Hi, we need a sideboard for the dining range: a low wooden cabinet with fretwork doors, for people who want somewhere to keep tableware and linen that also looks good across a room. The doors should be a patchwork of different pierced patterns. No metal should show on the front, and the contents mustn't show through. We'll make about 300 a year, and I'd like each to cost us no more than £400.

It has to fit a 1.8 m stretch of wall, stick out no more than 480 mm including handles, and pass under an 850 mm window sill, with 130 mm free beneath for a robot vacuum. Our biggest serving dish, 400 x 300 mm, must lie flat on any shelf and come out through one open door. There must also be room somewhere for 800 mm rolls of table linen. People will put 40 kg on the top, wherever they like, 15 kg on a shelf and 30 kg on the cabinet's floor. Shelves mustn't sag more than 5 mm, and the doors must still work with all that in place, through dry heated winters and damp summers.

A door should open with a pull of under 30 N, stay open while you have both hands full, and survive someone leaning on its outer corner with 90 N. Children will hang on open doors, so the cabinet must tie to the wall; our customers' studs are at 400 mm centres. It goes out by carrier, in a carton no more than 700 mm high, and two people must manage it, so keep it under 55 kg.

# The design

**What the dish, the linen and the 40 kg ask for**

The dish sets the depth and the door width, and the linen sets the longest bay. The top is the hard load case: 40 kg (392 N) can stand over that bay, just above the doors. I allow 10 GPa for the wood along its grain.

**Dividing the front**

1. **Three equal doors in a 1,600 mm cabinet.** Four doors fail even at the full 1,800 mm: each would be about 440 mm wide, and the hinges take 60 mm of that, so the dish would not come straight out. Two doors would be about 780 mm wide, and would load their hinges half as much again when leaned on. Three doors come out at 520 x 533 mm.

2. **One divider, not two.** Two would leave no bay for the linen. A single one behind the right door's free edge gives bays of 1,046 and 506 mm. The left door hangs on the left side, the middle one on the divider and the right one on the right side, so the wide bay opens like a pair of doors.

3. **400 mm deep.** An open door's edge reaches 41 mm in, so the shelves start at 50 mm. Then come a 342 mm shelf, a 2 mm gap and a 6 mm back.

4. **One shelf in each bay.** A second one at a similar spacing would add over 200 mm to the 760 mm height and hit the sill. The shelves are 18 mm thick and lift off cleats.

**Keeping the top off the doors**

5. **Solid acacia boards, 16 mm thick, edge-glued.** Veneered board would show its core at the 12 mm rounded ends. The grain runs round the top, sides and bottom, so they swell in depth together. At 0.2% for each 1% of moisture and a 4% swing, that is 3.2 mm in 400 mm.

6. **Two 25 x 60 mm stretchers on edge under the top of the wide bay.** With 392 N spread over that bay, and its ends free to turn, the bare top would sag 5WL³/384EI = 4.3 mm, and the gap over the doors is 2.5 mm. The stretchers cut this to 0.6 mm even if the glue line adds nothing. A 28 mm top would also do (0.8 mm), but adds over twice as much wood.

**Doors with nothing metal in front**

7. **Concealed cup hinges.** Butt hinges would show their knuckles. Pivot hinges hide, but give little adjustment for 2 mm gaps. Cup hinges adjust in three directions, but a 35 mm cup does not fit the 25 mm face frame. Widening the face would eat into the fretwork, so a 45 x 12 mm hinge stile lies behind it, as part of a flat rear frame. The door is 29 mm thick in all.

8. **Fretwork cut from one 4 mm plywood sheet per door.** Jointed lattices in eight patterns would need far too much handwork for £400. Solid wood this thin would break across the short grain. Round-faced bars, 25 x 10 mm, divide the sheet into eight windows, and their pointed ends fit V notches or meet in a cross. A black 3 mm MDF backer hides the contents.

9. **The same door three times.** The pattern is not mirrored. The hinge stile, fretwork and backer suit either hand, and only the knob bar is handed. This also serves the cost.

10. **Unsprung hinges and a magnetic catch.** Sprung hinges could pull a door shut on someone with full hands. These pins stand plumb, so the door stays put. The 20 N catch is as far from the hinges as the knob, so the pull is also about 20 N. Blocks 1 mm behind the lower free corners take knocks.

**Standing, shipping and staying upright**

11. **Legs that unscrew.** With fixed legs the cabinet would be 760 mm high in its carton; without them it is 595 mm. Each 165 mm leg has an M8 hanger bolt with 20 mm of thread engaged. The 5 degree splay is cut into the seat in the base rail, so all four legs are plain and alike.

12. **A base frame of 80 x 25 mm rails with four cross rails.** It is screwed to the bottom through round holes along the middle and through slots at front and back, so the bottom can swell.

13. **Two wall straps, 400 mm apart,** screwed through the back into the rear stretcher.

**Making 300 a year without special tooling**

- Top, bottom, sides, divider, shelves: glued up from strips, sanded, then CNC-routed. Grooves have round ends and go half the thickness deep; tongues stop short of the front.
- Door frames and bars: routed from planed strip. Points and notch roots have a 1.5 mm radius.
- Fretwork: routed with a small cutter, so openings have 1.5 mm corners.
- Back and backer: cut from sheet and drilled.
- Rear frames, cleats, stretchers, base rails: sawn, drilled and slotted.
- Legs: turned. Knobs: routed with flat facets.
- Finish: lacquer, with the fretwork and back stained first and the backer painted black. Glue faces stay bare.
- Bought: hinges, catches, strikes, inserts, hanger bolts, dowels, screws, washers, felt pads, wall straps.

**From bottom board to wall straps**

1. Glue the sides and divider into the bottom, then add the top.
2. Screw on the cleats.
3. Glue up the base frame, fit its leg inserts and screw it underneath.
4. Fit the catches, then the stretchers, then the stop blocks.
5. Glue each door frame, fretwork, bars, backer and rear frame; add knob, strike and hinges.
6. Screw on the hinge plates, slide the doors' arms on to them, put the clamping screws through the arms' slots, set the gaps and clamp.
7. Put in the shelves from behind, then screw on the back, which stops racking.
8. In the customer's home, screw in the legs and fit the straps.

**Against the brief**

- Wall length: met, 1,600 mm of 1,800.
- Depth: met, 435 mm of 480 from knob to strap bracket.
- Height: met, 760 mm under an 850 mm sill.
- Room beneath: met, 165 mm under the base frame for 130.
- Carton: met, 595 mm of 700 before packing.
- Mass: met before packing, 48 kg of 55; the packing and the wood that the stretcher and shelf below may gain must together stay under 7 kg.
- Dish, 400 x 300 mm: met; shelves are 342 mm deep, and the tightest opening is 446 mm past the hinges.
- Linen, 800 mm: met, 1,046 mm inside and 926 mm between the hinges.
- Patchwork front, no metal, contents hidden: met.
- 40 kg on the top with the doors working: to be tested. The worst place is the front edge of the wide bay, where I estimate that 500 N closes the 2.5 mm gap by up to 1.2 mm, before creep. Creep could bring that to 2.4 mm, so the front stretcher must be deeper unless a long test, with shelves and floor loaded too, keeps the doors free.
- 15 kg on a shelf: 2.1 mm of sag if it all stands mid-span on the wide one, and about 0.4 mm from its own weight. Creep could double that to 5 mm, which leaves no margin, so the wide shelf must be made thicker and the 5 mm limit is to be tested over time.
- 30 kg on the floor: rated at 400 N, to be tested.
- Seasons: to be tested.
- Pull under 30 N: about 20 N, to be tested. A small gap at the magnet weakens the hold sharply.
- Staying open: to be tested; it relies on a level floor.
- 90 N on a door corner: to be tested. An open door's corner stands about 570 mm in front of the clamping screws, so 90 x 570/340 = 151 N, and about 170 N on each hinge with the door's weight. Leaning sideways against the open door's stops puts 90 x 0.51 = 46 N m on the two hinges; what their cup screws hold must be worked out too. On an open door, one M4 clamping screw per hinge keeps the arm's setting by friction, which is the weak spot. A 25 kg child hanging there brings the pull to about 430 N, and with the usual open-ended slots the top arm could slip off its plate and the door fall. The hinges are therefore of a kind whose arms have slots closed at both ends, which may cost a little more. An arm can slip 4.5 mm at most before the screw's shank stops it, and there 430 N presses on 4 x 1.5 mm of steel with 72 N/mm², against a yield of 235. A door that has slipped hangs low and must be set again. Before any cabinet is released, the hinges must be tested with that child's weight too.
- Tie to the wall: the straps sit at 400 mm centres; their hold with a child on a door is to be tested. The straps are essential: untied and empty, with all doors open, I estimate that it tips at about 100 N on a door.
- £400: not costed; parts, labour and finishing must be priced before release. The repeated door, one-piece fretwork, stock cutters and bought fittings serve it.

design.py (build123d, millimetres) builds the pieces and their assembly, and ends with product, the parts list, where each made piece names the folder of its shop programs. Its other words: bodies: what moves as one, the first standing still; joins: how the copies of a body hold; joints: a tree, each at 0 in the pose drawn; stops: copies that meet at the end of a range; loops: pins that close a linkage; order: each copy with the way it comes from, and how far; show: about six seconds of the product at work; carries: the load of its use; yearly: how many are made in a year; spec: the ratings, loads, sizes and flows of such a product. Part 1 of 2:

FILE: design.py
from math import cos, radians, sin, sqrt, tan

from build123d import *


WOOD = "acacia"
FIT, PLAY = 0.3, 0.5  # clearance of a tongue in its groove, and of a panel or fitting in its place

# Carcass; its front lies at y = 0. Wide boards and shelves are edge-glued from strips, and are one solid each
LENGTH, DEPTH, HEIGHT, CLEAR_UNDER = 1600, 400, 760, 190
BOARD, CORNER_R, EDGE_R = 16, 12, 4
INNER_L, INNER_H = LENGTH - 2 * BOARD, HEIGHT - CLEAR_UNDER - 2 * BOARD
MID_Z = (HEIGHT + CLEAR_UNDER) / 2
TONGUE_T, TONGUE_STOP, TONGUE_ROOT_R, GROOVE_DEPTH = 6, 20, 6, 8  # stopped tongues on sides and divider
DIVIDER_Y, SHELF_Y, EASE_R = 45, 50, 2  # their fronts stand clear of the open doors, which reach 41 in
BACK_T, BACK_REBATE, REBATE_END_R, REBATE_STOP, BACK_CORNER = 6, 10, 3, 9, 16  # plywood back
BACK_Y = DEPTH - BACK_T
SHELF_T = 18  # one shelf in each bay
HOUSING_W, HOUSING_DEPTH, HOUSING_R = 26, 5, 7.5  # stopped housings drop over the cleats, so that a shelf can't slide
CLEAT_L, CLEAT_H, CLEAT_T, CLEAT_PITCH = 290, 25, 14, 110
CLEAT_Y, CLEAT_STAGGER = 210, 20  # the divider's two cleats are staggered
STRETCHER_T, STRETCHER_H = 25, 60  # two under the top, across the wide bay: one keeps it off the doors, one takes the wall restraints
STRETCHER_PITCH, STRETCHER_BORE, STRETCHER_SINK = 330, 10, 37  # their screws lie in counterbores

# Base frame and legs
BASE_L, BASE_T, BASE_SETBACK = 1500, 25, 12
BASE_RAIL_W, CROSS_RAIL_W = 80, 60
CROSS_RAIL_L = DEPTH - 2 * (BASE_SETBACK + BASE_RAIL_W)
LEG_L, LEG_TOP_D, LEG_FOOT_D, FOOT_R = 165, 42, 27, 3
LEG_X, LEG_Y, SPLAY, SPLAY_WAY = 575, 54, 5, 45
CROSS_RAIL_XS = [-(BASE_L - CROSS_RAIL_W) / 2, -LEG_X, LEG_X, (BASE_L - CROSS_RAIL_W) / 2]
DOWEL_D, DOWEL_L, DOWEL_PITCH, DOWEL_HOLE = 8, 40, 32, 21
PAD_D, PAD_T = 20, 3
SEAT_D = 45  # tilted seat for the leg's shoulder
SEAT_Z = (LEG_L + PAD_T) * cos(radians(SPLAY)) + PAD_D / 2 * sin(radians(SPLAY))
BOLT_D, BOLT_IN, BOLT_OUT, BOLT_HOLE = 8, 40, 20, 45  # hanger bolt M8 x 60
LEG_INSERT_D, LEG_INSERT_L, LEG_INSERT_HOLE = 13, 20, 11  # screw-in insert M8

# Doors; places are measured from a door's middle, to the centre lines of frame and bars
GAP, END_GAP = 2, 2.5  # beside a door, and over and under it
DOOR_W, DOOR_H = (INNER_L - 4 * GAP) / 3, INNER_H - 2 * END_GAP
BAR_W, BAR_T = 25, 10  # the frame's face has the same sizes
TIP_R = 1.5  # round points and notch roots
BAR_FIT = 0.25  # a bar is this much shorter than its place, for the glue
FRET_T = 4
BACKER_T, RIB_W = 3, 19  # fretwork and backer fill the frame's rear rebate
RIB_T = FRET_T + BACKER_T
BEAD_T, BEAD_W, HINGE_STILE_W = 12, 30, 45  # a rear frame laps rib and backer, and takes hinges and strike
BEAD_L = DOOR_H - 2 * BEAD_W  # the rear frame ends short of the free edge, to swing clear
DOOR_T = BAR_T + RIB_T + BEAD_T
REBATE_W, REBATE_H = DOOR_W - 2 * RIB_W, DOOR_H - 2 * RIB_W
STILE_X, RAIL_Y = (DOOR_W - BAR_W) / 2, (DOOR_H - BAR_W) / 2
UPPER_Y, MIDDLE_Y, LOWER_Y = 90, -19, -162
TOP_X, MAIN_X, SMALL_X = -42, 88, -128
DOORS = [(-DOOR_W - GAP, -1), (0, 1), (DOOR_W + GAP, 1)]  # middle, and hand: -1 hangs on its left
DIVIDER_X = DOOR_W / 2 + GAP  # its left face, which carries the middle door
BAYS = [(-INNER_L / 2, DIVIDER_X), (DIVIDER_X + BOARD, INNER_L / 2)]

# Fretwork; a grid is its two pitches, columns and rows
FRET_R = 1.5  # round corners of the openings
TOP_ROW_Y, LEVEL_SLOTS_Y, THIRD_ROW_Y, MAZE_Y = RAIL_Y - 104, 31, -94, -146  # the patterns' axes
CROSS_GRID, DIAMOND = (52, 65, 5, 3), (44, 53)
HOOK_GRID, YOKE_ROWS = (91, 102, 3, 3), 2
KEY_HOOK = [(4, 0), (10, 0), (10, 28), (20, 28), (20, 40), (4, 40)]  # a quarter of each figure
KEY_YOKE = [(0, 0), (39, 0), (39, 42), (18, 42), (18, 34), (28, 34), (28, 3), (0, 3)]
UPRIGHT_SLOT, UPRIGHT_GRID = (7, 38), (17, 50, 19, 2)
LEVEL_SLOT, LEVEL_GRID = (31, 11), (45, 21, 4, 4)
SMALL_TRELLIS, LONG_TRELLIS = (44, 2, range(-2, 4)), (52, 6, range(-1, 2))  # pitch, columns, rows
CANE_HOLE, CANE_PITCH, CANE_COLUMNS, CANE_CHINK, CHINK_Y = 26, (35, 42), 5, (16, 10), 20
MAZE_RINGS = [(122, 218), (89, 182), (74, 168), (57, 152), (43, 136)]
MAZE_WEB, MAZE_WAIST, MAZE_BAND, MAZE_PITCH = 7, 11, 14, 73

# Knob: a cube with its corners cut off, on a round neck
KNOB_X = DOOR_W / 2 - 50
KNOB_EDGE, FACET_ANGLE, NECK_D, NECK_L = 18, 55, 17, 10
FACET_H = KNOB_EDGE / 2 * tan(radians(FACET_ANGLE))
KNOB_SEAT, KNOB_SCREW_D, KNOB_SCREW_L = 3, 4, 25
KNOB_OUT = NECK_L - KNOB_SEAT + 2 * FACET_H
KNOB_INSERT_D, KNOB_INSERT_L, KNOB_HOLE_D, KNOB_HOLE_L = 5.9, 10, 6, 13  # knurled insert M4, glued in
PAN_D, PAN_H, WASHER_D, WASHER_BORE, WASHER_T = 8, 3.1, 9, 4.3, 0.8  # ISO 7045 and ISO 7089

# Concealed hinge; x runs from the wall that carries it, y from the back of the shut door
HINGE_PITCH = 340
CUP_D, CUP_DEPTH, CUP_IN, CUP_PITCH, CUP_OFFSET = 35, 11.5, 22.5, 48, 6  # standard 35 cup, drilling pattern 48/6
FLANGE, FLANGE_T, CUP_MOUTH, CUP_FLOOR, CHEEK_W, CHEEK_T = (42, 62, 10), 3.5, 30, 1, 9, 3
INNER_LINK, OUTER_LINK = ((31, 29), (10, 7), 3.5), ((53, 23), (22, 4), 6)  # pin in the arm, pin in the cup, and bow
LINK_T, PIN_D, PIN_PLAY = 5, 3, 0.04
CUP_TURN = 162.2  # on the inner link, which swings 67 the other way: the flange stops on that link with the door open by 95
LINK_TURNS = 67.5, 43  # the most that the inner and the outer link turn in the arm on the way
PLATE_Y, PLATE_PITCH, PLATE_TRAVEL = 37, 32, 4  # System 32 cross plate, whose slots set the door's height
PLATE_H, PLATE_FRONT, PLATE_REAR, WING_L, WING_W, WING_T = 18, 17, 70, 50, 14, 3.5
ARM_W, ARM_T = 16, 1.5
ARM_OUTLINE = [(26, 18), (60, 18), (60, 28), (PLATE_H + ARM_T, 43), (PLATE_H + ARM_T, PLATE_REAR), (8, PLATE_REAR), (8, 30)]
ARM_SCREW_D, ARM_SCREW_L, ARM_SCREW_Y, SETTING_Y = 4, 8, 61, 49  # one screw clamps the arm in depth, the other sets the gap
LINK_W = ARM_W - 2 * ARM_T

# Fittings
CATCH_L, CATCH_W, CATCH_H, CATCH_BODY, CATCH_PITCH, EAR_T = 46, 15, 16, 26, 36, 2  # magnetic catch
CATCH_TRAVEL = 5  # its slots set the shut door flush
POLE_L, POLE_T, POLE_OUT, POLE_ZS = 20, 1.5, 1, (8, 14)
STRIKE_L, STRIKE_W, STRIKE_T, STRIKE_PITCH, STRIKE_DOWN = 40, 14, 1.5, 28, 9
CATCH_Y = DOOR_T + STRIKE_T + POLE_OUT + CATCH_W / 2
STOP_L, STOP_W, STOP_H, STOP_PITCH = 60, 25, 14, 32  # blocks behind the shut doors' lower corners
STOP_XS, STOP_Y = (-(DOOR_W + GAP) / 2, DOOR_W + GAP - KNOB_X), DOOR_T + 2 * PLAY + STOP_W / 2
STRAP_X, STRAP_L, STRAP_W, BRACKET, BRACKET_PITCH = 200, 150, 20, (50, 16), 32  # wall restraints, for studs at 400 centres

# Wood screws, as diameter and length
FITTING_SCREW, BACK_SCREW, HINGE_SCREW, BASE_SCREW = (3, 13), (3, 25), (4, 15), (4, 35)
CLEAT_SCREW = STRAP_SCREW = (4, 25)
PILOT, CLEARANCE = {3: 2.1, 4: 2.8, 8: 5.6}, {3: 3.4, 4: 4.5}  # holes by screw diameter
PILOT_DEPTH, BACK_PILOT = 12.5, 20  # in the boards' faces and rear edges
SLOT_W, SLOT_TRAVEL, BASE_SINK = 5, 8, 2  # slots let the boards swell; the base screws lie sunk
BASE_SCREW_PITCH, BACK_PITCH = 440, (245, 200)

UP = (Align.CENTER, Align.CENTER, Align.MIN)
FROM_FRONT = (Align.CENTER, Align.MIN, Align.MIN)


def row(pitch, count):
    return [(i - (count - 1) / 2) * pitch for i in range(count)]


# Places that mating pieces share
CLEAT_YS = row(CLEAT_PITCH, 3)
BACK_XS, BACK_ZS = row(BACK_PITCH[0], 7), row(BACK_PITCH[1], 3)
RIM_X, RIM_Z = (INNER_L + BACK_REBATE) / 2, (INNER_H + BACK_REBATE) / 2
BACK_HOLES = [(x, z) for x in BACK_XS for z in (-RIM_Z, RIM_Z)]
BACK_HOLES += [(x, z) for x in (-RIM_X, DIVIDER_X + BOARD / 2, RIM_X) for z in BACK_ZS]
STRAP_XS = [x + dx for x in (-STRAP_X, STRAP_X) for dx in row(BRACKET_PITCH, 2)]
STRAP_Z = (INNER_H - STRETCHER_H) / 2
STRAP_HOLES = [(x, -STRAP_Z) for x in STRAP_XS]
HINGE_ZS = row(HINGE_PITCH, 2)
PLATE_HOLES = [(z + dz, DOOR_T + PLATE_Y) for z in HINGE_ZS for dz in row(PLATE_PITCH, 2)]
CUP_HOLES = [(z + dz, CUP_IN + y) for z in HINGE_ZS for dz in row(CUP_PITCH, 2) for y in (-CUP_OFFSET, CUP_OFFSET)]  # for either way round
BEAD_X = HINGE_STILE_W + (BEAD_L - DOOR_W) / 2
STRIKE_HOLES = [(KNOB_X - BEAD_X + dx, BEAD_W / 2 - STRIKE_DOWN) for dx in row(STRIKE_PITCH, 2)]
STRETCHER_X, STRETCHER_XS = sum(BAYS[0]) / 2, row(STRETCHER_PITCH, 4)
STRETCHER_YS = CATCH_Y + (CATCH_W + CATCH_TRAVEL + STRETCHER_T) / 2 + PLAY, BACK_Y - STRETCHER_T / 2
STRETCHER_HOLES = [(STRETCHER_X + x, y) for y in STRETCHER_YS for x in STRETCHER_XS]
CATCH_HOLES = [(x - hand * KNOB_X + dx, CATCH_Y) for x, hand in DOORS for dx in row(CATCH_PITCH, 2)]
STOP_HOLES = [(x + dx, STOP_Y) for x in STOP_XS for dx in row(STOP_PITCH, 2)]
BASE_SLOT_XS = row(BASE_SCREW_PITCH, 4)
BASE_HOLES = [(x, DEPTH / 2 + y) for x in BASE_SLOT_XS for y in row(CROSS_RAIL_L + BASE_RAIL_W, 2)]
BASE_HOLES += [(x, DEPTH / 2) for x in CROSS_RAIL_XS]
DOWEL_XS = [x + dx for x in CROSS_RAIL_XS for dx in row(DOWEL_PITCH, 2)]
GROOVES = [(-(INNER_L + TONGUE_T) / 2, 0), ((INNER_L + TONGUE_T) / 2, 0), (DIVIDER_X + TONGUE_T / 2, DIVIDER_Y)]
SEATS = [Pos(s * LEG_X, LEG_Y - BASE_SETBACK, SEAT_Z - CLEAR_UNDER + BASE_T) * Rot(Z=s * SPLAY_WAY) * Rot(X=-SPLAY) for s in (-1, 1)]


def cleat_y(wall):
    return CLEAT_Y + CLEAT_STAGGER * (wall == DIVIDER_X)


def screw_hole(d, sunk=0):
    CounterSinkHole(CLEARANCE[d] / 2, d + sunk, counter_sink_angle=90)


def screw_slot(d, depth, sunk=0, width=SLOT_W, travel=SLOT_TRAVEL):
    """The room of a countersunk slot along y, below z = 0."""
    mouth = 2 * (d + sunk)
    with BuildPart() as slot:
        with BuildSketch():
            SlotCenterToCenter(travel, mouth, rotation=90)
        extrude(amount=-(mouth - width) / 2, taper=45)
        with BuildSketch():
            SlotCenterToCenter(travel, width, rotation=90)
        extrude(amount=-depth)
    return slot.part


# Carcass: each piece lies flat on z = 0; top, bottom, sides and back lie on their inner faces


def grooves(way):
    with BuildSketch() as plan:
        for x, front in GROOVES:
            with Locations((way * x, (front + BACK_Y) / 2)):
                SlotCenterToCenter(BACK_Y - front - 2 * TONGUE_STOP, TONGUE_T + FIT, rotation=90)
    return plan.sketch


def stopped_rebate():
    with BuildSketch() as plan:
        with Locations((0, BACK_Y)):
            RectangleRounded(LENGTH - 2 * REBATE_STOP, BACK_T + REBATE_END_R, REBATE_END_R, align=FROM_FRONT[:2])
    return plan.sketch


def long_board(way, fittings):
    """Top (way 1) or bottom (way -1, turned over)."""
    with BuildPart() as board:
        Box(LENGTH, DEPTH, BOARD, align=FROM_FRONT)
        fillet(board.edges().filter_by(Axis.Y).group_by(Axis.Z)[-1], CORNER_R)
        fillet(board.faces().sort_by(Axis.Y)[0].edges().sort_by(Axis.Z)[1:], EDGE_R)
        extrude(grooves(way), GROOVE_DEPTH, mode=Mode.SUBTRACT)
        extrude(stopped_rebate(), BACK_REBATE, mode=Mode.SUBTRACT)
        with Locations([(way * x, y) for x, y in fittings]):
            Hole(PILOT[3] / 2, PILOT_DEPTH)
        with Locations([Pos(x, BACK_Y, BACK_REBATE / 2) * Rot(X=-90) for x in BACK_XS]):
            Hole(PILOT[3] / 2, BACK_PILOT)
    return board.part


def make_top():
    with BuildPart() as top:
        add(long_board(1, CATCH_HOLES))
        with Locations(STRETCHER_HOLES):
            Hole(PILOT[4] / 2, PILOT_DEPTH)
    return top.part


def make_stretcher():
    left, right = BAYS[0]
    with BuildPart() as stretcher:
        Box(right - left - 2 * PLAY, STRETCHER_T, STRETCHER_H, align=UP)
        with Locations([Pos(x, 0, STRETCHER_SINK) * Rot(X=180) for x in STRETCHER_XS]):
            Cylinder(STRETCHER_BORE / 2, STRETCHER_SINK, align=UP, mode=Mode.SUBTRACT)
            screw_hole(4)
        with Locations([Pos(x - STRETCHER_X, STRETCHER_T / 2, STRETCHER_H / 2) * Rot(X=-90) for x in STRAP_XS]):
            Hole(PILOT[4] / 2, BACK_PILOT)
    return stretcher.part


def make_bottom():
    with BuildPart() as bottom:
        add(long_board(-1, STOP_HOLES))
        with Locations([(x, y, BOARD) for x, y in BASE_HOLES]):
            Hole(PILOT[4] / 2, PILOT_DEPTH)
    return bottom.part


def upright_plan(front, rear):
    with BuildSketch() as plan:
        with Locations((0, (front + rear) / 2)):
            Rectangle(INNER_H, rear - front)
        with Locations((0, (front + BACK_Y) / 2)):
            Rectangle(INNER_H + 2 * (GROOVE_DEPTH - PLAY), BACK_Y - front - 2 * (TONGUE_STOP + TONGUE_ROOT_R))
        fillet(plan.vertices().sort_by_distance((0, (front + BACK_Y) / 2))[:4], TONGUE_ROOT_R)
    return plan.sketch


def upright(front, rear):
    with BuildPart() as board:
        extrude(upright_plan(front, rear), TONGUE_T)
        with Locations((0, front)):
            Box(INNER_H, rear - front, BOARD, align=FROM_FRONT)
    return board.part


def make_side():
    with BuildPart() as side:
        add(upright(0, DEPTH))
        fillet(side.edges().group_by(Axis.Y)[0].sort_by(Axis.Z)[-1], EDGE_R)
        with Locations((0, BACK_Y)):
            Box(INNER_H, BACK_T, BACK_REBATE, align=FROM_FRONT, mode=Mode.SUBTRACT)
        with Locations([(0, CLEAT_Y + y) for y in CLEAT_YS] + PLATE_HOLES):
            Hole(PILOT[4] / 2, PILOT_DEPTH)
        with Locations([Pos(x, BACK_Y, BACK_REBATE / 2) * Rot(X=-90) for x in BACK_ZS]):
            Hole(PILOT[3] / 2, BACK_PILOT)
    return side.part


def make_divider():
    with BuildPart() as divider:
        add(upright(DIVIDER_Y, BACK_Y))
        with Locations([(0, CLEAT_Y + y + dy) for y in CLEAT_YS for dy in (0, CLEAT_STAGGER)]):
            Hole(PILOT[4] / 2)
        with Locations(PLATE_HOLES):
            Hole(PILOT[4] / 2, PILOT_DEPTH)
        with Locations([Pos(x, BACK_Y, BOARD / 2) * Rot(X=-90) for x in BACK_ZS]):
            Hole(PILOT[3] / 2, BACK_PILOT)
    return divider.part


def make_back():
    with BuildPart() as back:
        Box(INNER_L + 2 * (BACK_REBATE - PLAY), INNER_H + 2 * (BACK_REBATE - PLAY), BACK_T, align=UP)
        chamfer(back.edges().filter_by(Axis.Z), BACK_CORNER)
        with Locations([(x, y, BACK_T) for x, y in BACK_HOLES]):
            screw_hole(3)
        with Locations(STRAP_HOLES):
            Hole(CLEARANCE[4] / 2)
    return back.part


def housings(left, right):
    with BuildSketch() as plan:
        with Locations([(x, cleat_y(wall) - SHELF_Y) for x, wall in zip(row(right - left - CLEAT_T, 2), (left, right))]):
            RectangleRounded(HOUSING_W, CLEAT_L + 2 * GAP, HOUSING_R)
    return plan.sketch


def shelf(left, right):
    with BuildPart() as board:
        Box(right - left - 4 * PLAY, BACK_Y - SHELF_Y - GAP, SHELF_T, align=FROM_FRONT)
        fillet(board.edges().group_by(Axis.Y)[0].sort_by(Axis.Z)[-1], EASE_R)
        extrude(housings(left, right), HOUSING_DEPTH, mode=Mode.SUBTRACT)
    return board.part


def make_wide_shelf():
    return shelf(*BAYS[0])


def make_narrow_shelf():
    return shelf(*BAYS[1])


def make_cleat():
    slot = screw_slot(4, CLEAT_T)
    with BuildPart() as cleat:
        Box(CLEAT_H, CLEAT_L, CLEAT_T, align=UP)
        with Locations((0, 0, CLEAT_T)):
            screw_hole(4)
            with GridLocations(0, 2 * CLEAT_PITCH, 1, 2):
                add(slot, mode=Mode.SUBTRACT)
    return cleat.part


def make_stop_block():
    with BuildPart() as block:
        Box(STOP_L, STOP_W, STOP_H, align=UP)
        with Locations((0, 0, STOP_H)), GridLocations(STOP_PITCH, 0, 2, 1):
            screw_hole(3)
    return block.part


# Base


def make_base_rail():
    slot = screw_slot(4, BASE_T, BASE_SINK)
    with BuildPart() as rail:
        Box(BASE_L, BASE_RAIL_W, BASE_T, align=FROM_FRONT)
        with Locations([Pos(x, BASE_RAIL_W / 2) * Rot(X=180) for x in BASE_SLOT_XS]):
            add(slot, mode=Mode.SUBTRACT)
        with Locations(SEATS):
            Cylinder(SEAT_D / 2, BASE_T, rotation=(180, 0, 0), align=UP, mode=Mode.SUBTRACT)
            Hole(LEG_INSERT_HOLE / 2)
        with Locations([Pos(x, BASE_RAIL_W, BASE_T / 2) * Rot(X=-90) for x in DOWEL_XS]):
            Hole(DOWEL_D / 2, DOWEL_HOLE)
    return rail.part


def make_cross_rail():
    with BuildPart() as rail:
        Box(CROSS_RAIL_W, CROSS_RAIL_L, BASE_T, align=UP)
        with Locations(Rot(X=180)):
            screw_hole(4, BASE_SINK)
        with GridLocations(DOWEL_PITCH, CROSS_RAIL_L, 2, 2), Locations(Pos(Z=BASE_T / 2) * Rot(X=90)):
            Hole(DOWEL_D / 2, DOWEL_HOLE)
    return rail.part


def make_leg():
    with BuildPart() as leg:
        with BuildSketch(Plane.XZ) as half:
            Polygon((0, 0), (0, -LEG_L), (LEG_FOOT_D / 2, -LEG_L), (LEG_TOP_D / 2, 0), align=None)
            fillet(half.vertices().group_by(Axis.Y)[0].sort_by(Axis.X)[-1], FOOT_R)
        revolve(axis=Axis.Z)
        Hole(PILOT[BOLT_D] / 2, BOLT_HOLE)
    return leg.part


# Door: each piece lies face up; frame and bars meet the fretwork at z = 0


def notches(places):
    """Bird's mouths that reach a moulding's centre line, each at (x, side)."""
    with BuildSketch() as plan:
        with Locations([(x, side * BAR_W / sqrt(2)) for x, side in places]):
            RectangleRounded(BAR_W, BAR_W, TIP_R, rotation=45)
    return plan.sketch


def frame_member(length, rib_length, notch_xs):
    """Outer edge toward -y. The faces meet in a mitre, over a half-lap of the ribs."""
    with BuildPart() as member:
        with BuildSketch(Plane.YZ) as section:
            SlotOverall(BAR_W, 2 * BAR_T)
            split(bisect_by=Plane.ZX)
            Rectangle(BAR_W / 2, BAR_T, align=(Align.MAX, Align.MIN))
            fillet(section.vertices().group_by(Axis.X)[0].sort_by(Axis.Y)[-1], EDGE_R)
        extrude(amount=length / 2, both=True)
        for end in (-1, 1):
            split(bisect_by=Plane((end * (length - BAR_W) / 2, 0), z_dir=(-end, -1, 0)))
        extrude(notches([(x, 1) for x in notch_xs]), BAR_T, mode=Mode.SUBTRACT)
        with Locations((0, -BAR_W / 2, -RIB_T)):
            Box(rib_length, RIB_W, RIB_T, align=FROM_FRONT)
    return member.part


def make_left_stile():
    return frame_member(DOOR_H, REBATE_H, [-UPPER_Y, -MIDDLE_Y, -LOWER_Y])


def make_right_stile():
    return frame_member(DOOR_H, REBATE_H, [UPPER_Y, MIDDLE_Y])


def make_top_rail():
    return frame_member(DOOR_W, DOOR_W, [-TOP_X])


def make_bottom_rail():
    return frame_member(DOOR_W, DOOR_W, [MAIN_X])

def bar(span, notch_places=()):
    """Round-faced bar between centre lines at x = 0 and span, pointed at both ends."""
    square = (span - BAR_FIT) / sqrt(2)
    with BuildPart() as strip:
        with BuildSketch(Plane.YZ):
            SlotOverall(BAR_W, 2 * BAR_T)
            split(bisect_by=Plane.ZX)
        extrude(amount=span)
        with BuildSketch(), Locations((span / 2, 0)):
            RectangleRounded(square, square, TIP_R, rotation=45)
        extrude(amount=BAR_T, mode=Mode.INTERSECT)
        if notch_places:
            extrude(notches(notch_places), BAR_T, mode=Mode.SUBTRACT)
    return strip.part

def knob_bar(hand):
    with BuildPart() as strip:
        add(bar(2 * STILE_X, [(STILE_X + TOP_X, 1), (STILE_X + MAIN_X, -1)]))
        with Locations((STILE_X - hand * KNOB_X, 0, BAR_T)):
            CounterBoreHole(CLEARANCE[KNOB_SCREW_D] / 2, NECK_D / 2 + PLAY, KNOB_SEAT)
    return strip.part


def make_knob_bar_lh():
    return knob_bar(-1)


def make_knob_bar_rh():
    return knob_bar(1)


def make_middle_bar():
    return bar(STILE_X + MAIN_X, [(STILE_X + SMALL_X, -1)])


def make_lower_bar():
    return bar(STILE_X + MAIN_X, [(STILE_X + SMALL_X, 1)])


def make_short_bar():
    return bar(STILE_X - MAIN_X)


def make_top_muntin():
    return bar(RAIL_Y - UPPER_Y)


def make_short_muntin():
    return bar(UPPER_Y - MIDDLE_Y)


def make_long_muntin():
    return bar(RAIL_Y + MIDDLE_Y, [(RAIL_Y + LOWER_Y, 1)])


def make_lower_muntin():
    return bar(MIDDLE_Y - LOWER_Y)


def fourfold(quarter):
    with BuildSketch() as figure:
        Polygon(*quarter, align=None)
        mirror(about=Plane.YZ)
        mirror(about=Plane.XZ)
    return figure.sketch


def crosses():
    """Crosses and diamonds, chequered."""
    px, py = CROSS_GRID[:2]
    cross = fourfold([(0, 0), (0.2 * px, 0), (px / 2, 0.3 * py), (0.3 * px, py / 2), (0, 0.2 * py)])
    diamond = fourfold([(0, 0), (DIAMOND[0] / 2, 0), (0, DIAMOND[1] / 2)])
    with BuildSketch() as pattern:
        for i, place in enumerate(GridLocations(*CROSS_GRID)):
            add(place * (cross if i % 2 else diamond))
    return pattern.sketch


def keys():
    hooks, yoke = fourfold(KEY_HOOK), fourfold(KEY_YOKE)
    with BuildSketch() as pattern:
        with GridLocations(*HOOK_GRID):
            add(hooks)
        with GridLocations(*HOOK_GRID[:3], YOKE_ROWS):
            add(yoke)
    return pattern.sketch


def slots(size, grid):
    with BuildSketch() as pattern:
        with GridLocations(*grid):
            Rectangle(*size)
    return pattern.sketch


def trellis(pitch, columns, rows):
    """Rows of diamonds half a pitch apart; the odd rows have one more."""
    with BuildSketch() as pattern:
        with Locations([(x, i * pitch / 2) for i in rows for x in row(pitch, columns + i % 2)]):
            Rectangle(pitch / 2, pitch / 2, rotation=45)
    return pattern.sketch


def cane():
    """Staggered octagons, with three-cornered chinks between those of the outer rows."""
    (px, py), (w, h) = CANE_PITCH, CANE_CHINK
    with BuildSketch() as pattern:
        with Locations([(x, i * py) for i in (-1, 0, 1) for x in row(px, CANE_COLUMNS + i % 2)]):
            RegularPolygon(CANE_HOLE / 2, 8, major_radius=False, rotation=22.5)
        for y, turn in ((-CHINK_Y, 180), (CHINK_Y, 0), (2 * py - CHINK_Y, 180)):
            with Locations((0, y)), GridLocations(px, 0, CANE_COLUMNS, 1):
                Polygon((-w / 2, 0), (w / 2, 0), (0, h), align=None, rotation=turn)
    return pattern.sketch


def maze():
    """Nested rectangles, tied by pairs of webs that part at two crosses."""
    (outer_w, outer_h), (inner_w, inner_h) = MAZE_RINGS[0], MAZE_RINGS[-1]
    with BuildSketch() as pattern:
        Rectangle(outer_w, outer_h)
        with GridLocations(0, MAZE_PITCH, 1, 2):
            Rectangle(outer_w, MAZE_BAND + 2 * MAZE_WEB, mode=Mode.SUBTRACT)
            Rectangle(3 * MAZE_WEB, outer_h, mode=Mode.SUBTRACT)
            Rectangle(2 * outer_w, MAZE_BAND)
            Rectangle(MAZE_WEB, outer_h)
        for outside, inside in (MAZE_RINGS[1:3], MAZE_RINGS[3:5]):
            with BuildSketch(mode=Mode.SUBTRACT):
                Rectangle(*outside)
                Rectangle(*inside, mode=Mode.SUBTRACT)
        Rectangle(inner_w, MAZE_WAIST, mode=Mode.SUBTRACT)
    return pattern.sketch


def window(pattern, left, right, low, high, axis=None):
    """The openings of a pattern that lie between four centre lines."""
    x, y = (left + right) / 2, (low + high) / 2
    with BuildSketch() as field:
        add(Pos(x, axis or y) * pattern)
        with Locations((x, y)):
            Rectangle(right - left - BAR_W, high - low - BAR_W, mode=Mode.INTERSECT)
    return [face.fillet_2d(FRET_R, face.vertices()) for face in field.faces()]


def fields():
    return {
        "crosses": window(crosses(), -STILE_X, TOP_X, UPPER_Y, RAIL_Y, TOP_ROW_Y),
        "keys": window(keys(), TOP_X, STILE_X, UPPER_Y, RAIL_Y, TOP_ROW_Y),
        "upright slots": window(slots(UPRIGHT_SLOT, UPRIGHT_GRID), -STILE_X, MAIN_X, MIDDLE_Y, UPPER_Y),
        "level slots": window(slots(LEVEL_SLOT, LEVEL_GRID), MAIN_X, STILE_X, MIDDLE_Y, UPPER_Y, LEVEL_SLOTS_Y),
        "small trellis": window(trellis(*SMALL_TRELLIS), -STILE_X, SMALL_X, LOWER_Y, MIDDLE_Y, THIRD_ROW_Y),
        "cane": window(cane(), SMALL_X, MAIN_X, LOWER_Y, MIDDLE_Y, THIRD_ROW_Y),
        "maze": window(maze(), MAIN_X, STILE_X, -RAIL_Y, MIDDLE_Y, MAZE_Y),
        "long trellis": window(trellis(*LONG_TRELLIS), -STILE_X, MAIN_X, -RAIL_Y, LOWER_Y),
    }


def door_sheet(thickness, hole_xs):
    with BuildPart() as sheet:
        Box(REBATE_W - 2 * PLAY, REBATE_H - 2 * PLAY, thickness, align=UP)
        with Locations([(x, UPPER_Y) for x in hole_xs]):
            Hole(CLEARANCE[KNOB_SCREW_D] / 2)
    return sheet.part


def make_fretwork():
    openings = [face for field in fields().values() for face in field]
    with BuildPart() as sheet:
        add(door_sheet(FRET_T, [-KNOB_X, KNOB_X]))  # drilled for either hand
        extrude(openings, FRET_T, dir=(0, 0, 1), mode=Mode.SUBTRACT)
    return sheet.part


def make_backer():
    return door_sheet(BACKER_T, [-KNOB_X])


def make_bead():
    with BuildPart() as bead:
        Box(BEAD_L, BEAD_W, BEAD_T, align=UP)
    return bead.part


def make_strike_rail():
    with BuildPart() as rail:
        add(make_bead())
        with Locations(STRIKE_HOLES):
            Hole(PILOT[3] / 2)
    return rail.part


def make_hinge_stile():
    with BuildPart() as stile:
        Box(DOOR_H, HINGE_STILE_W, BEAD_T, align=FROM_FRONT)
        with Locations([(x, CUP_IN) for x in HINGE_ZS]):
            Hole(CUP_D / 2)
        with Locations(CUP_HOLES):
            Hole(PILOT[4] / 2)
    return stile.part


def make_knob():
    with BuildPart() as knob:
        with Locations((0, 0, NECK_L)):
            Box(KNOB_EDGE * sqrt(2), KNOB_EDGE * sqrt(2), 2 * FACET_H, align=UP)
        for corner in PolarLocations(KNOB_EDGE, 4, 45):
            for slope in (FACET_ANGLE, 180 - FACET_ANGLE):
                split(bisect_by=Plane(corner * Pos(Z=NECK_L + FACET_H) * Rot(Y=slope)), keep=Keep.BOTTOM)
        Cylinder(NECK_D / 2, NECK_L, align=UP)
        Hole(KNOB_HOLE_D / 2, KNOB_HOLE_L)
    return knob.part


# Bought parts, in the usual sizes of their kinds; threads, knurls, flutes and screws' recesses are left off


def make_wood_screw(d, length):
    with BuildPart() as screw:
        with BuildSketch(Plane.XZ):
            Polygon((0, 0), (0, -length), (d / 2, 1.2 * d - length), (d / 2, -d / 2), (d, 0), align=None)
        revolve(axis=Axis.Z)
    return screw.part


def make_pan_screw(d, length):
    with BuildPart() as screw:
        Cylinder(PAN_D / 2, PAN_H, align=UP)
        fillet(screw.edges().sort_by(Axis.Z)[-1], PAN_H / 2)
        Cylinder(d / 2, length, rotation=(180, 0, 0), align=UP)
    return screw.part


def make_round(d, length, bore=0):
    """Dowel, pad, hanger bolt, insert or washer."""
    with BuildPart() as part:
        Cylinder(d / 2, length, align=UP)
        if bore:
            Hole(bore / 2)
    return part.part


def make_hinge_plate():
    slot = screw_slot(4, WING_T, travel=PLATE_TRAVEL)
    with BuildPart() as plate:
        with Locations(Plane.YZ * Pos(PLATE_Y, 0)):
            Box(WING_W, WING_L, WING_T, align=UP)
            with Locations((0, 0, WING_T)), GridLocations(0, PLATE_PITCH, 1, 2):
                add(slot, mode=Mode.SUBTRACT)
        with Locations((PLATE_H / 2, (PLATE_FRONT + PLATE_REAR) / 2)):
            Box(PLATE_H, PLATE_REAR - PLATE_FRONT, LINK_W - FIT)
        with Locations(Plane.YZ * Pos(ARM_SCREW_Y, 0)):
            Hole(ARM_SCREW_D / 2)
    return plate.part


def make_hinge_arm():
    with BuildPart() as arm:
        with BuildSketch():
            Polygon(*ARM_OUTLINE, align=None)
        extrude(amount=ARM_W / 2, both=True)
        open_side = [face for face in arm.faces().filter_by(Axis.Z, reverse=True) if face.normal_at().X < 0.1]
        offset(amount=-ARM_T, openings=open_side, kind=Kind.INTERSECTION)
        with BuildSketch(Plane.YZ.offset(PLATE_H)), Locations((ARM_SCREW_Y, 0)):
            SlotCenterToCenter(PLATE_TRAVEL, CLEARANCE[ARM_SCREW_D])  # closed at both ends, so that the screw's shank holds an arm that slips
        extrude(amount=ARM_T, mode=Mode.SUBTRACT)
        with Locations(Plane.YZ * Pos(SETTING_Y, 0, PLATE_H + ARM_T)):
            Cylinder(PAN_D / 2, PAN_H, align=UP)  # only the setting screw's head
        with Locations(INNER_LINK[0], OUTER_LINK[0]):
            Cylinder((PIN_D - PIN_PLAY) / 2, ARM_W)
    return arm.part


def make_hinge_link(arm_pin, cup_pin, bow):
    with BuildPart() as link:
        with BuildSketch():
            with BuildLine(mode=Mode.PRIVATE):
                arc = SagittaArc(arm_pin, cup_pin, bow)
            SlotArc(arc, LINK_T)
        extrude(amount=LINK_W / 2 - PIN_PLAY, both=True)
        with Locations(arm_pin, cup_pin):
            Hole(PIN_D / 2)
    return link.part


def make_hinge_cup():
    rim = Plane((GAP + CUP_IN, 0), x_dir=(1, 0, 0), z_dir=(0, 1, 0))
    with BuildPart() as cup:
        with BuildSketch(rim):
            Circle((CUP_D - FIT) / 2)
        extrude(amount=-CUP_DEPTH)
        with BuildSketch(rim):
            RectangleRounded(*FLANGE)
        extrude(amount=FLANGE_T)
        with Locations(rim):
            Box(CUP_MOUTH, LINK_W, 2 * (CUP_DEPTH - CUP_FLOOR), mode=Mode.SUBTRACT)
        with Locations(rim * Pos(CUP_OFFSET, 0, FLANGE_T)), GridLocations(0, CUP_PITCH, 1, 2):
            screw_hole(4)
        with BuildSketch(Plane.XY.offset(LINK_W / 2)):
            SlotCenterPoint((Vector(INNER_LINK[1]) + OUTER_LINK[1]) / 2, INNER_LINK[1], CHEEK_W)
        mirror(extrude(amount=CHEEK_T), about=Plane.XY)
        with Locations(INNER_LINK[1], OUTER_LINK[1]):
            Cylinder((PIN_D - PIN_PLAY) / 2, ARM_W)
    return cup.part


def make_magnetic_catch():
    slot = screw_slot(3, EAR_T, width=CLEARANCE[3], travel=CATCH_TRAVEL)
    with BuildPart() as catch:
        Box(CATCH_L, CATCH_W, EAR_T, align=UP)
        with Locations((0, 0, EAR_T)), GridLocations(CATCH_PITCH, 0, 2, 1):
            add(slot, mode=Mode.SUBTRACT)
        Box(CATCH_BODY, CATCH_W, CATCH_H, align=UP)
        with Locations([(0, -CATCH_W / 2, z) for z in POLE_ZS]):
            Box(POLE_L, 2 * POLE_OUT, POLE_T)
    return catch.part


def make_strike():
    with BuildPart() as strike:
        with BuildSketch():
            SlotOverall(STRIKE_L, STRIKE_W)
        extrude(amount=-STRIKE_T)
        with GridLocations(STRIKE_PITCH, 0, 2, 1):
            screw_hole(3)
    return strike.part


def make_wall_restraint():
    with BuildPart() as strap:
        with BuildSketch():
            Rectangle(STRAP_W, STRAP_L, align=(Align.CENTER, Align.MIN))
            with Locations((0, 0), (0, STRAP_L)):
                SlotOverall(*BRACKET)
        extrude(amount=-EAR_T)
        with Locations((0, 0), (0, STRAP_L)), GridLocations(BRACKET_PITCH, 0, 2, 1):
            screw_hole(4)
    return strap.part


if __name__ == "__main__":
    ceiling, deck = Pos(Z=HEIGHT - BOARD), Pos(Z=CLEAR_UNDER + BOARD)
    walls = [Pos(s * INNER_L / 2, 0, MID_Z) * Rot(Y=90 * s) for s in (-1, 1)]
    rear = Pos(0, BACK_Y, MID_Z) * Rot(X=-90)
    cleats = [Pos(x, cleat_y(x), MID_Z) * Rot(Y=turn) for bay in BAYS for x, turn in zip(bay, (90, -90))]
    shelves = [Pos(sum(bay) / 2, SHELF_Y, MID_Z + CLEAT_H / 2 - HOUSING_DEPTH) for bay in BAYS]
    stretchers = [ceiling * Pos(STRETCHER_X, y, -STRETCHER_H) for y in STRETCHER_YS]
    base = Pos(0, DEPTH / 2, CLEAR_UNDER - BASE_T)
    rails = [base * Rot(Z=turn) * Pos(Y=BASE_SETBACK - DEPTH / 2) for turn in (0, 180)]
    seats = [rail * seat for rail in rails for seat in SEATS]
    doors = [Pos(x, BAR_T, MID_Z) * Rot(X=90) for x, _ in DOORS]
    handed = [(door, hand) for door, (_, hand) in zip(doors, DOORS)]
    knobs = [door * Pos(-hand * KNOB_X, UPPER_Y) for door, hand in handed]
    strikes = [door * Pos(-hand * KNOB_X, DOOR_H / 2 - STRIKE_DOWN, -RIB_T - BEAD_T - STRIKE_T) * Rot(X=180) for door, hand in handed]
    rear_frames = [door * Pos(Z=-RIB_T - BEAD_T / 2) * Rot(Y=90 + 90 * hand) * Pos(Z=-BEAD_T / 2) for door, hand in handed]
    beads = [Pos(BEAD_X, -(DOOR_H - BEAD_W) / 2), Pos(BEAD_X + (BEAD_L - BEAD_W) / 2, 0) * Rot(Z=90)]
    hinges = [Pos(x + hand * (DOOR_W / 2 + GAP), DOOR_T, MID_Z + z) * Rot(Y=90 + 90 * hand) for x, hand in DOORS for z in HINGE_ZS]

    def copies(piece, places, *within):
        return [place * inner * piece for place in places for inner in within or [Pos()]]

    assembly = Compound(children=[
        deck * Rot(Y=180) * make_bottom(),  # Bottom-1
        ceiling * make_top(),  # Top-1
        *copies(make_stretcher(), stretchers),  # Stretcher
        *copies(make_wood_screw(*BASE_SCREW), stretchers, *[Pos(x, 0, STRETCHER_SINK) * Rot(X=180) for x in STRETCHER_XS]),  # Stretcher screw
        *copies(make_side(), walls),  # Side
        Pos(DIVIDER_X, 0, MID_Z) * Rot(Y=90) * make_divider(),  # Divider-1
        rear * make_back(),  # Back-1
        *copies(make_wood_screw(*BACK_SCREW), [rear * Pos(x, y, BACK_T) for x, y in BACK_HOLES]),  # Back screw
        *copies(make_cleat(), cleats),  # Cleat
        *copies(make_wood_screw(*CLEAT_SCREW), cleats, *[Pos(0, y, CLEAT_T) for y in CLEAT_YS]),  # Cleat screw
        shelves[0] * make_wide_shelf(),  # Wide shelf-1
        shelves[1] * make_narrow_shelf(),  # Narrow shelf-1
        *copies(make_base_rail(), rails),  # Base rail
        *copies(make_cross_rail(), [base * Pos(x, 0) for x in CROSS_RAIL_XS]),  # Cross rail
        *copies(make_round(DOWEL_D, DOWEL_L), rails, *[Pos(x, BASE_RAIL_W + DOWEL_L / 2, BASE_T / 2) * Rot(X=90) for x in DOWEL_XS]),  # Dowel
        *copies(make_wood_screw(*BASE_SCREW), [base * Pos(x, y - DEPTH / 2, BASE_SINK) for x, y in BASE_HOLES], Rot(X=180)),  # Base screw
        *copies(make_round(LEG_INSERT_D, LEG_INSERT_L, BOLT_D), seats),  # Leg insert
        *copies(make_leg(), seats),  # Leg
        *copies(make_round(BOLT_D, BOLT_IN + BOLT_OUT), seats, Pos(Z=-BOLT_IN)),  # Hanger bolt
        *copies(make_round(PAD_D, PAD_T), seats, Pos(Z=-LEG_L - PAD_T)),  # Foot pad
        *copies(make_left_stile(), doors, Pos(-STILE_X, 0) * Rot(Z=-90)),  # Left stile
        *copies(make_right_stile(), doors, Pos(STILE_X, 0) * Rot(Z=90)),  # Right stile
        *copies(make_top_rail(), doors, Pos(0, RAIL_Y) * Rot(Z=180)),  # Top rail
        *copies(make_bottom_rail(), doors, Pos(0, -RAIL_Y)),  # Bottom rail
        *copies(make_knob_bar_lh(), doors[:1], Pos(-STILE_X, UPPER_Y)),  # Knob bar LH
        *copies(make_knob_bar_rh(), doors[1:], Pos(-STILE_X, UPPER_Y)),  # Knob bar RH
        *copies(make_middle_bar(), doors, Pos(-STILE_X, MIDDLE_Y)),  # Middle bar
        *copies(make_short_bar(), doors, Pos(MAIN_X, MIDDLE_Y)),  # Short bar
        *copies(make_lower_bar(), doors, Pos(-STILE_X, LOWER_Y)),  # Lower bar
        *copies(make_top_muntin(), doors, Pos(TOP_X, UPPER_Y) * Rot(Z=90)),  # Top muntin
        *copies(make_short_muntin(), doors, Pos(MAIN_X, MIDDLE_Y) * Rot(Z=90)),  # Short muntin
        *copies(make_long_muntin(), doors, Pos(MAIN_X, -RAIL_Y) * Rot(Z=90)),  # Long muntin
        *copies(make_lower_muntin(), doors, Pos(SMALL_X, LOWER_Y) * Rot(Z=90)),  # Lower muntin
        *copies(make_fretwork(), doors, Pos(Z=-FRET_T)),  # Fretwork
        *copies(make_backer(), [door * Pos(Z=-FRET_T - BACKER_T / 2) * Rot(Y=90 - 90 * hand) for door, hand in handed], Pos(Z=-BACKER_T / 2)),  # Backer
        *copies(make_hinge_stile(), rear_frames, Pos(-DOOR_W / 2, 0) * Rot(Z=-90)),  # Hinge stile
        *copies(make_strike_rail(), rear_frames, Pos(BEAD_X, (DOOR_H - BEAD_W) / 2)),  # Strike rail
        *copies(make_bead(), rear_frames, *beads),  # Bead
        *copies(make_knob(), knobs, Pos(Z=BAR_T - KNOB_SEAT) * Rot(Z=45)),  # Knob

        *copies(make_round(KNOB_INSERT_D, KNOB_INSERT_L, KNOB_SCREW_D), knobs, Pos(Z=BAR_T - KNOB_SEAT)),  # Knob insert
        *copies(make_round(WASHER_D, WASHER_T, WASHER_BORE), knobs, Pos(Z=-FRET_T - BACKER_T - WASHER_T)),  # Washer
        *copies(make_pan_screw(KNOB_SCREW_D, KNOB_SCREW_L), knobs, Pos(Z=-FRET_T - BACKER_T - WASHER_T) * Rot(X=180)),  # Knob screw
        *copies(make_hinge_plate(), hinges),  # Hinge plate
        *copies(make_wood_screw(*HINGE_SCREW), hinges, *[Pos(WING_T, PLATE_Y, z) * Rot(Y=90) for z in row(PLATE_PITCH, 2)]),  # Hinge screw
        *copies(make_hinge_arm(), hinges),  # Hinge arm

        *copies(make_pan_screw(ARM_SCREW_D, ARM_SCREW_L), hinges, Pos(PLATE_H + ARM_T, ARM_SCREW_Y) * Rot(Y=90)),  # Arm screw
        *copies(make_hinge_link(*INNER_LINK), hinges),  # Hinge inner link
        *copies(make_hinge_link(*OUTER_LINK), hinges),  # Hinge outer link
        *copies(make_hinge_cup(), hinges),  # Hinge cup
        *copies(make_wood_screw(*HINGE_SCREW), hinges, *[Pos(GAP + CUP_IN + CUP_OFFSET, FLANGE_T, z) * Rot(X=-90) for z in row(CUP_PITCH, 2)]),  # Cup screw
        *copies(make_strike(), strikes),  # Strike
        *copies(make_wood_screw(*FITTING_SCREW), strikes, *GridLocations(STRIKE_PITCH, 0, 2, 1)),  # Strike screw
        *copies(make_magnetic_catch(), [ceiling * Pos(x - hand * KNOB_X, CATCH_Y) for x, hand in DOORS], Rot(Y=180)),  # Magnetic catch
        *copies(make_wood_screw(*FITTING_SCREW), [ceiling * Pos(x, y, -EAR_T) for x, y in CATCH_HOLES], Rot(X=180)),  # Catch screw
        *copies(make_stop_block(), [deck * Pos(x, STOP_Y) for x in STOP_XS]),  # Stop block
        *copies(make_wood_screw(*BACK_SCREW), [deck * Pos(x, y, STOP_H) for x, y in STOP_HOLES]),  # Block screw
        *copies(make_wall_restraint(), [rear * Pos(x, -STRAP_Z, BACK_T + EAR_T) for x in (-STRAP_X, STRAP_X)]),  # Wall restraint
        *copies(make_wood_screw(*STRAP_SCREW), [rear * Pos(x, y, BACK_T + EAR_T) for x, y in STRAP_HOLES]),  # Restraint screw
    ])


def names(piece, count, batch=1):
    """The copies of one batch, such as the two beads of the second door."""
    return [f"{piece}-{(batch - 1) * count + i + 1}" for i in range(count)]


def on_door(piece, n):
    if piece == "Knob bar":
        return f"{piece} LH-1" if n == 1 else f"{piece} RH-{n - 1}"
    return f"{piece}-{n}"


def put(what, way=None, travel=50):
    return {"put": what, "from": list(way), "travel": travel} if way else {"put": what}


FRONT, REAR, LEFT, RIGHT, BELOW, ABOVE = (0, -1, 0), (0, 1, 0), (-1, 0, 0), (1, 0, 0), (0, 0, -1), (0, 0, 1)
LEG_WAYS = [tuple(-Plane(Rot(Z=turn) * seat).z_dir) for turn in (0, 180) for seat in SEATS]
DOOR_NAMES = ["left door", "middle door", "right door"]
LINKS = {"inner link": INNER_LINK, "outer link": OUTER_LINK}
HINGE_PARTS = ["Hinge cup", "Hinge inner link", "Hinge outer link", "Hinge arm"]
FRAME = ["Bottom rail", "Left stile", "Top rail", "Right stile"]
BAR_ENDS = {
    "Top muntin": ["Top rail", "Knob bar"], "Knob bar": ["Left stile", "Right stile"],
    "Short muntin": ["Knob bar", "Middle bar"], "Short bar": ["Right stile", "Short muntin"],
    "Middle bar": ["Left stile", "Long muntin"], "Lower muntin": ["Middle bar", "Lower bar"],
    "Lower bar": ["Left stile", "Long muntin"], "Long muntin": ["Bottom rail", "Short bar"],
}


def door_bodies(n):
    name = DOOR_NAMES[n - 1]
    singles = [*FRAME, *BAR_ENDS, "Fretwork", "Backer", "Hinge stile", "Strike rail", "Knob", "Knob insert", "Washer", "Knob screw", "Strike"]
    several = {"Bead": 2, "Hinge cup": 2, "Cup screw": 4, "Strike screw": 2}
    return {name: [on_door(p, n) for p in singles] + [copy for p, count in several.items() for copy in names(p, count, n)],
            **{f"{name} {link}s": names(f"Hinge {link}", 2, n) for link in LINKS}}


def hinge_pin(n, pin):
    x, hand = DOORS[n - 1]
    return {"at": [x + hand * (DOOR_W / 2 + GAP - pin[0]), DOOR_T + pin[1], MID_Z + HINGE_ZS[0]], "axis": [0, 0, hand]}


def door_joints(n):
    name = DOOR_NAMES[n - 1]
    links = [{"name": f"{name} {link}s", "type": "hinge", "on": "carcass", "moves": f"{name} {link}s", **hinge_pin(n, pins[0]), "range": [-turn, 0]}
             for (link, pins), turn in zip(LINKS.items(), LINK_TURNS)]
    return [*links, {"name": name, "type": "hinge", "on": f"{name} inner links", "moves": name, **hinge_pin(n, INNER_LINK[1]), "range": [0, CUP_TURN],
                     "holds_by": [f"Magnetic catch-{n}", f"Strike-{n}"]}]  # only when shut; an open door stays on its plumb pins


def door_joins(n):
    pairs = [(FRAME[i - 1], FRAME[i]) for i in range(4)] + [(p, end) for p, ends in BAR_ENDS.items() for end in ends]
    pairs += [(p, "Fretwork") for p in (*FRAME, *BAR_ENDS, "Backer")] + [("Knob insert", "Knob")]
    rear_frame = [f"Strike rail-{n}", *names("Bead", 2, n), f"Hinge stile-{n}"]
    members = ["Top rail", "Bottom rail", *["Left stile", "Right stile"][::DOORS[n - 1][1]]]
    return ([[on_door(a, n), on_door(b, n), "glue"] for a, b in pairs]
            + [[strip, on_door(p, n), "glue"] for strip, member in zip(rear_frame, members) for p in (member, "Backer")])


def door_order(n):
    inboard = (-DOORS[n - 1][1], 0, 0)
    return [
        {"group": f"knob {n}", "steps": [put([f"Knob-{n}"]), put([f"Knob insert-{n}"], REAR)]},
        {"group": f"door {n}", "steps": [
            put([f"Bottom rail-{n}"]), put([f"Left stile-{n}", f"Right stile-{n}"], FRONT), put([f"Top rail-{n}"], ABOVE),
            put([f"Fretwork-{n}"], REAR), *[put([on_door(p, n)], FRONT) for p in BAR_ENDS],
            *[put([copy], REAR) for copy in (f"Backer-{n}", f"Hinge stile-{n}", f"Strike rail-{n}", *names("Bead", 2, n))],
            put([f"@knob {n}"], FRONT), put([f"Washer-{n}"], REAR), put([f"Knob screw-{n}"], REAR),
            put([f"Strike-{n}"], REAR), put(names("Strike screw", 2, n), REAR),
            *[put(hinge, REAR) for hinge in zip(*[names(p, 2, n) for p in HINGE_PARTS])], put(names("Cup screw", 4, n), REAR)]},
        put(names("Hinge plate", 2, n), inboard), put(names("Hinge screw", 4, n), inboard),
        put([f"@door {n}"], FRONT, 120), put(names("Arm screw", 2, n), inboard),  # the arms slide on to their plates
    ]


def leg_order(n, way):
    steps = [put([f"Leg-{n}"]), put([f"Hanger bolt-{n}"], [-v for v in way]), put([f"Foot pad-{n}"], way)]
    return [{"group": f"leg {n}", "steps": steps}, put([f"@leg {n}"], way)]


def made(name, material=WOOD, finish=WOOD):
    return {name: {"folder": name.lower().replace(" ", "_"), "material": material, "finish": finish}}


def thread(male, d, pitch, start, end):
    return {"male": male, "d": d, "pitch": pitch, "from": [0, 0, start], "to": [0, 0, end]}


WOODEN = ["Top", "Bottom", "Side", "Divider", "Stretcher", "Wide shelf", "Narrow shelf", "Cleat", "Base rail", "Cross rail", "Leg",
          "Left stile", "Right stile", "Top rail", "Bottom rail", "Hinge stile", "Strike rail", "Knob bar LH", "Knob bar RH",
          "Middle bar", "Short bar", "Lower bar", "Top muntin", "Short muntin", "Long muntin", "Lower muntin", "Bead", "Stop block"]
SCREWS = {"Back screw": BACK_SCREW, "Restraint screw": STRAP_SCREW, "Block screw": BACK_SCREW, "Cleat screw": CLEAT_SCREW, "Base screw": BASE_SCREW,
          "Stretcher screw": BASE_SCREW, "Hinge screw": HINGE_SCREW, "Cup screw": HINGE_SCREW, "Strike screw": FITTING_SCREW, "Catch screw": FITTING_SCREW}
STEEL, BRASS = {"material": "mild steel S235", "finish": "zinc steel"}, {"material": "brass C260", "finish": "brass"}
HINGE = {"bought": "concealed slide-on hinge for thick inset doors, closed arm slot, 35 cup, 95 deg, unsprung", **STEEL}

product = {
    "name": "Three-door sideboard with fretwork doors",
    "yearly": 300,
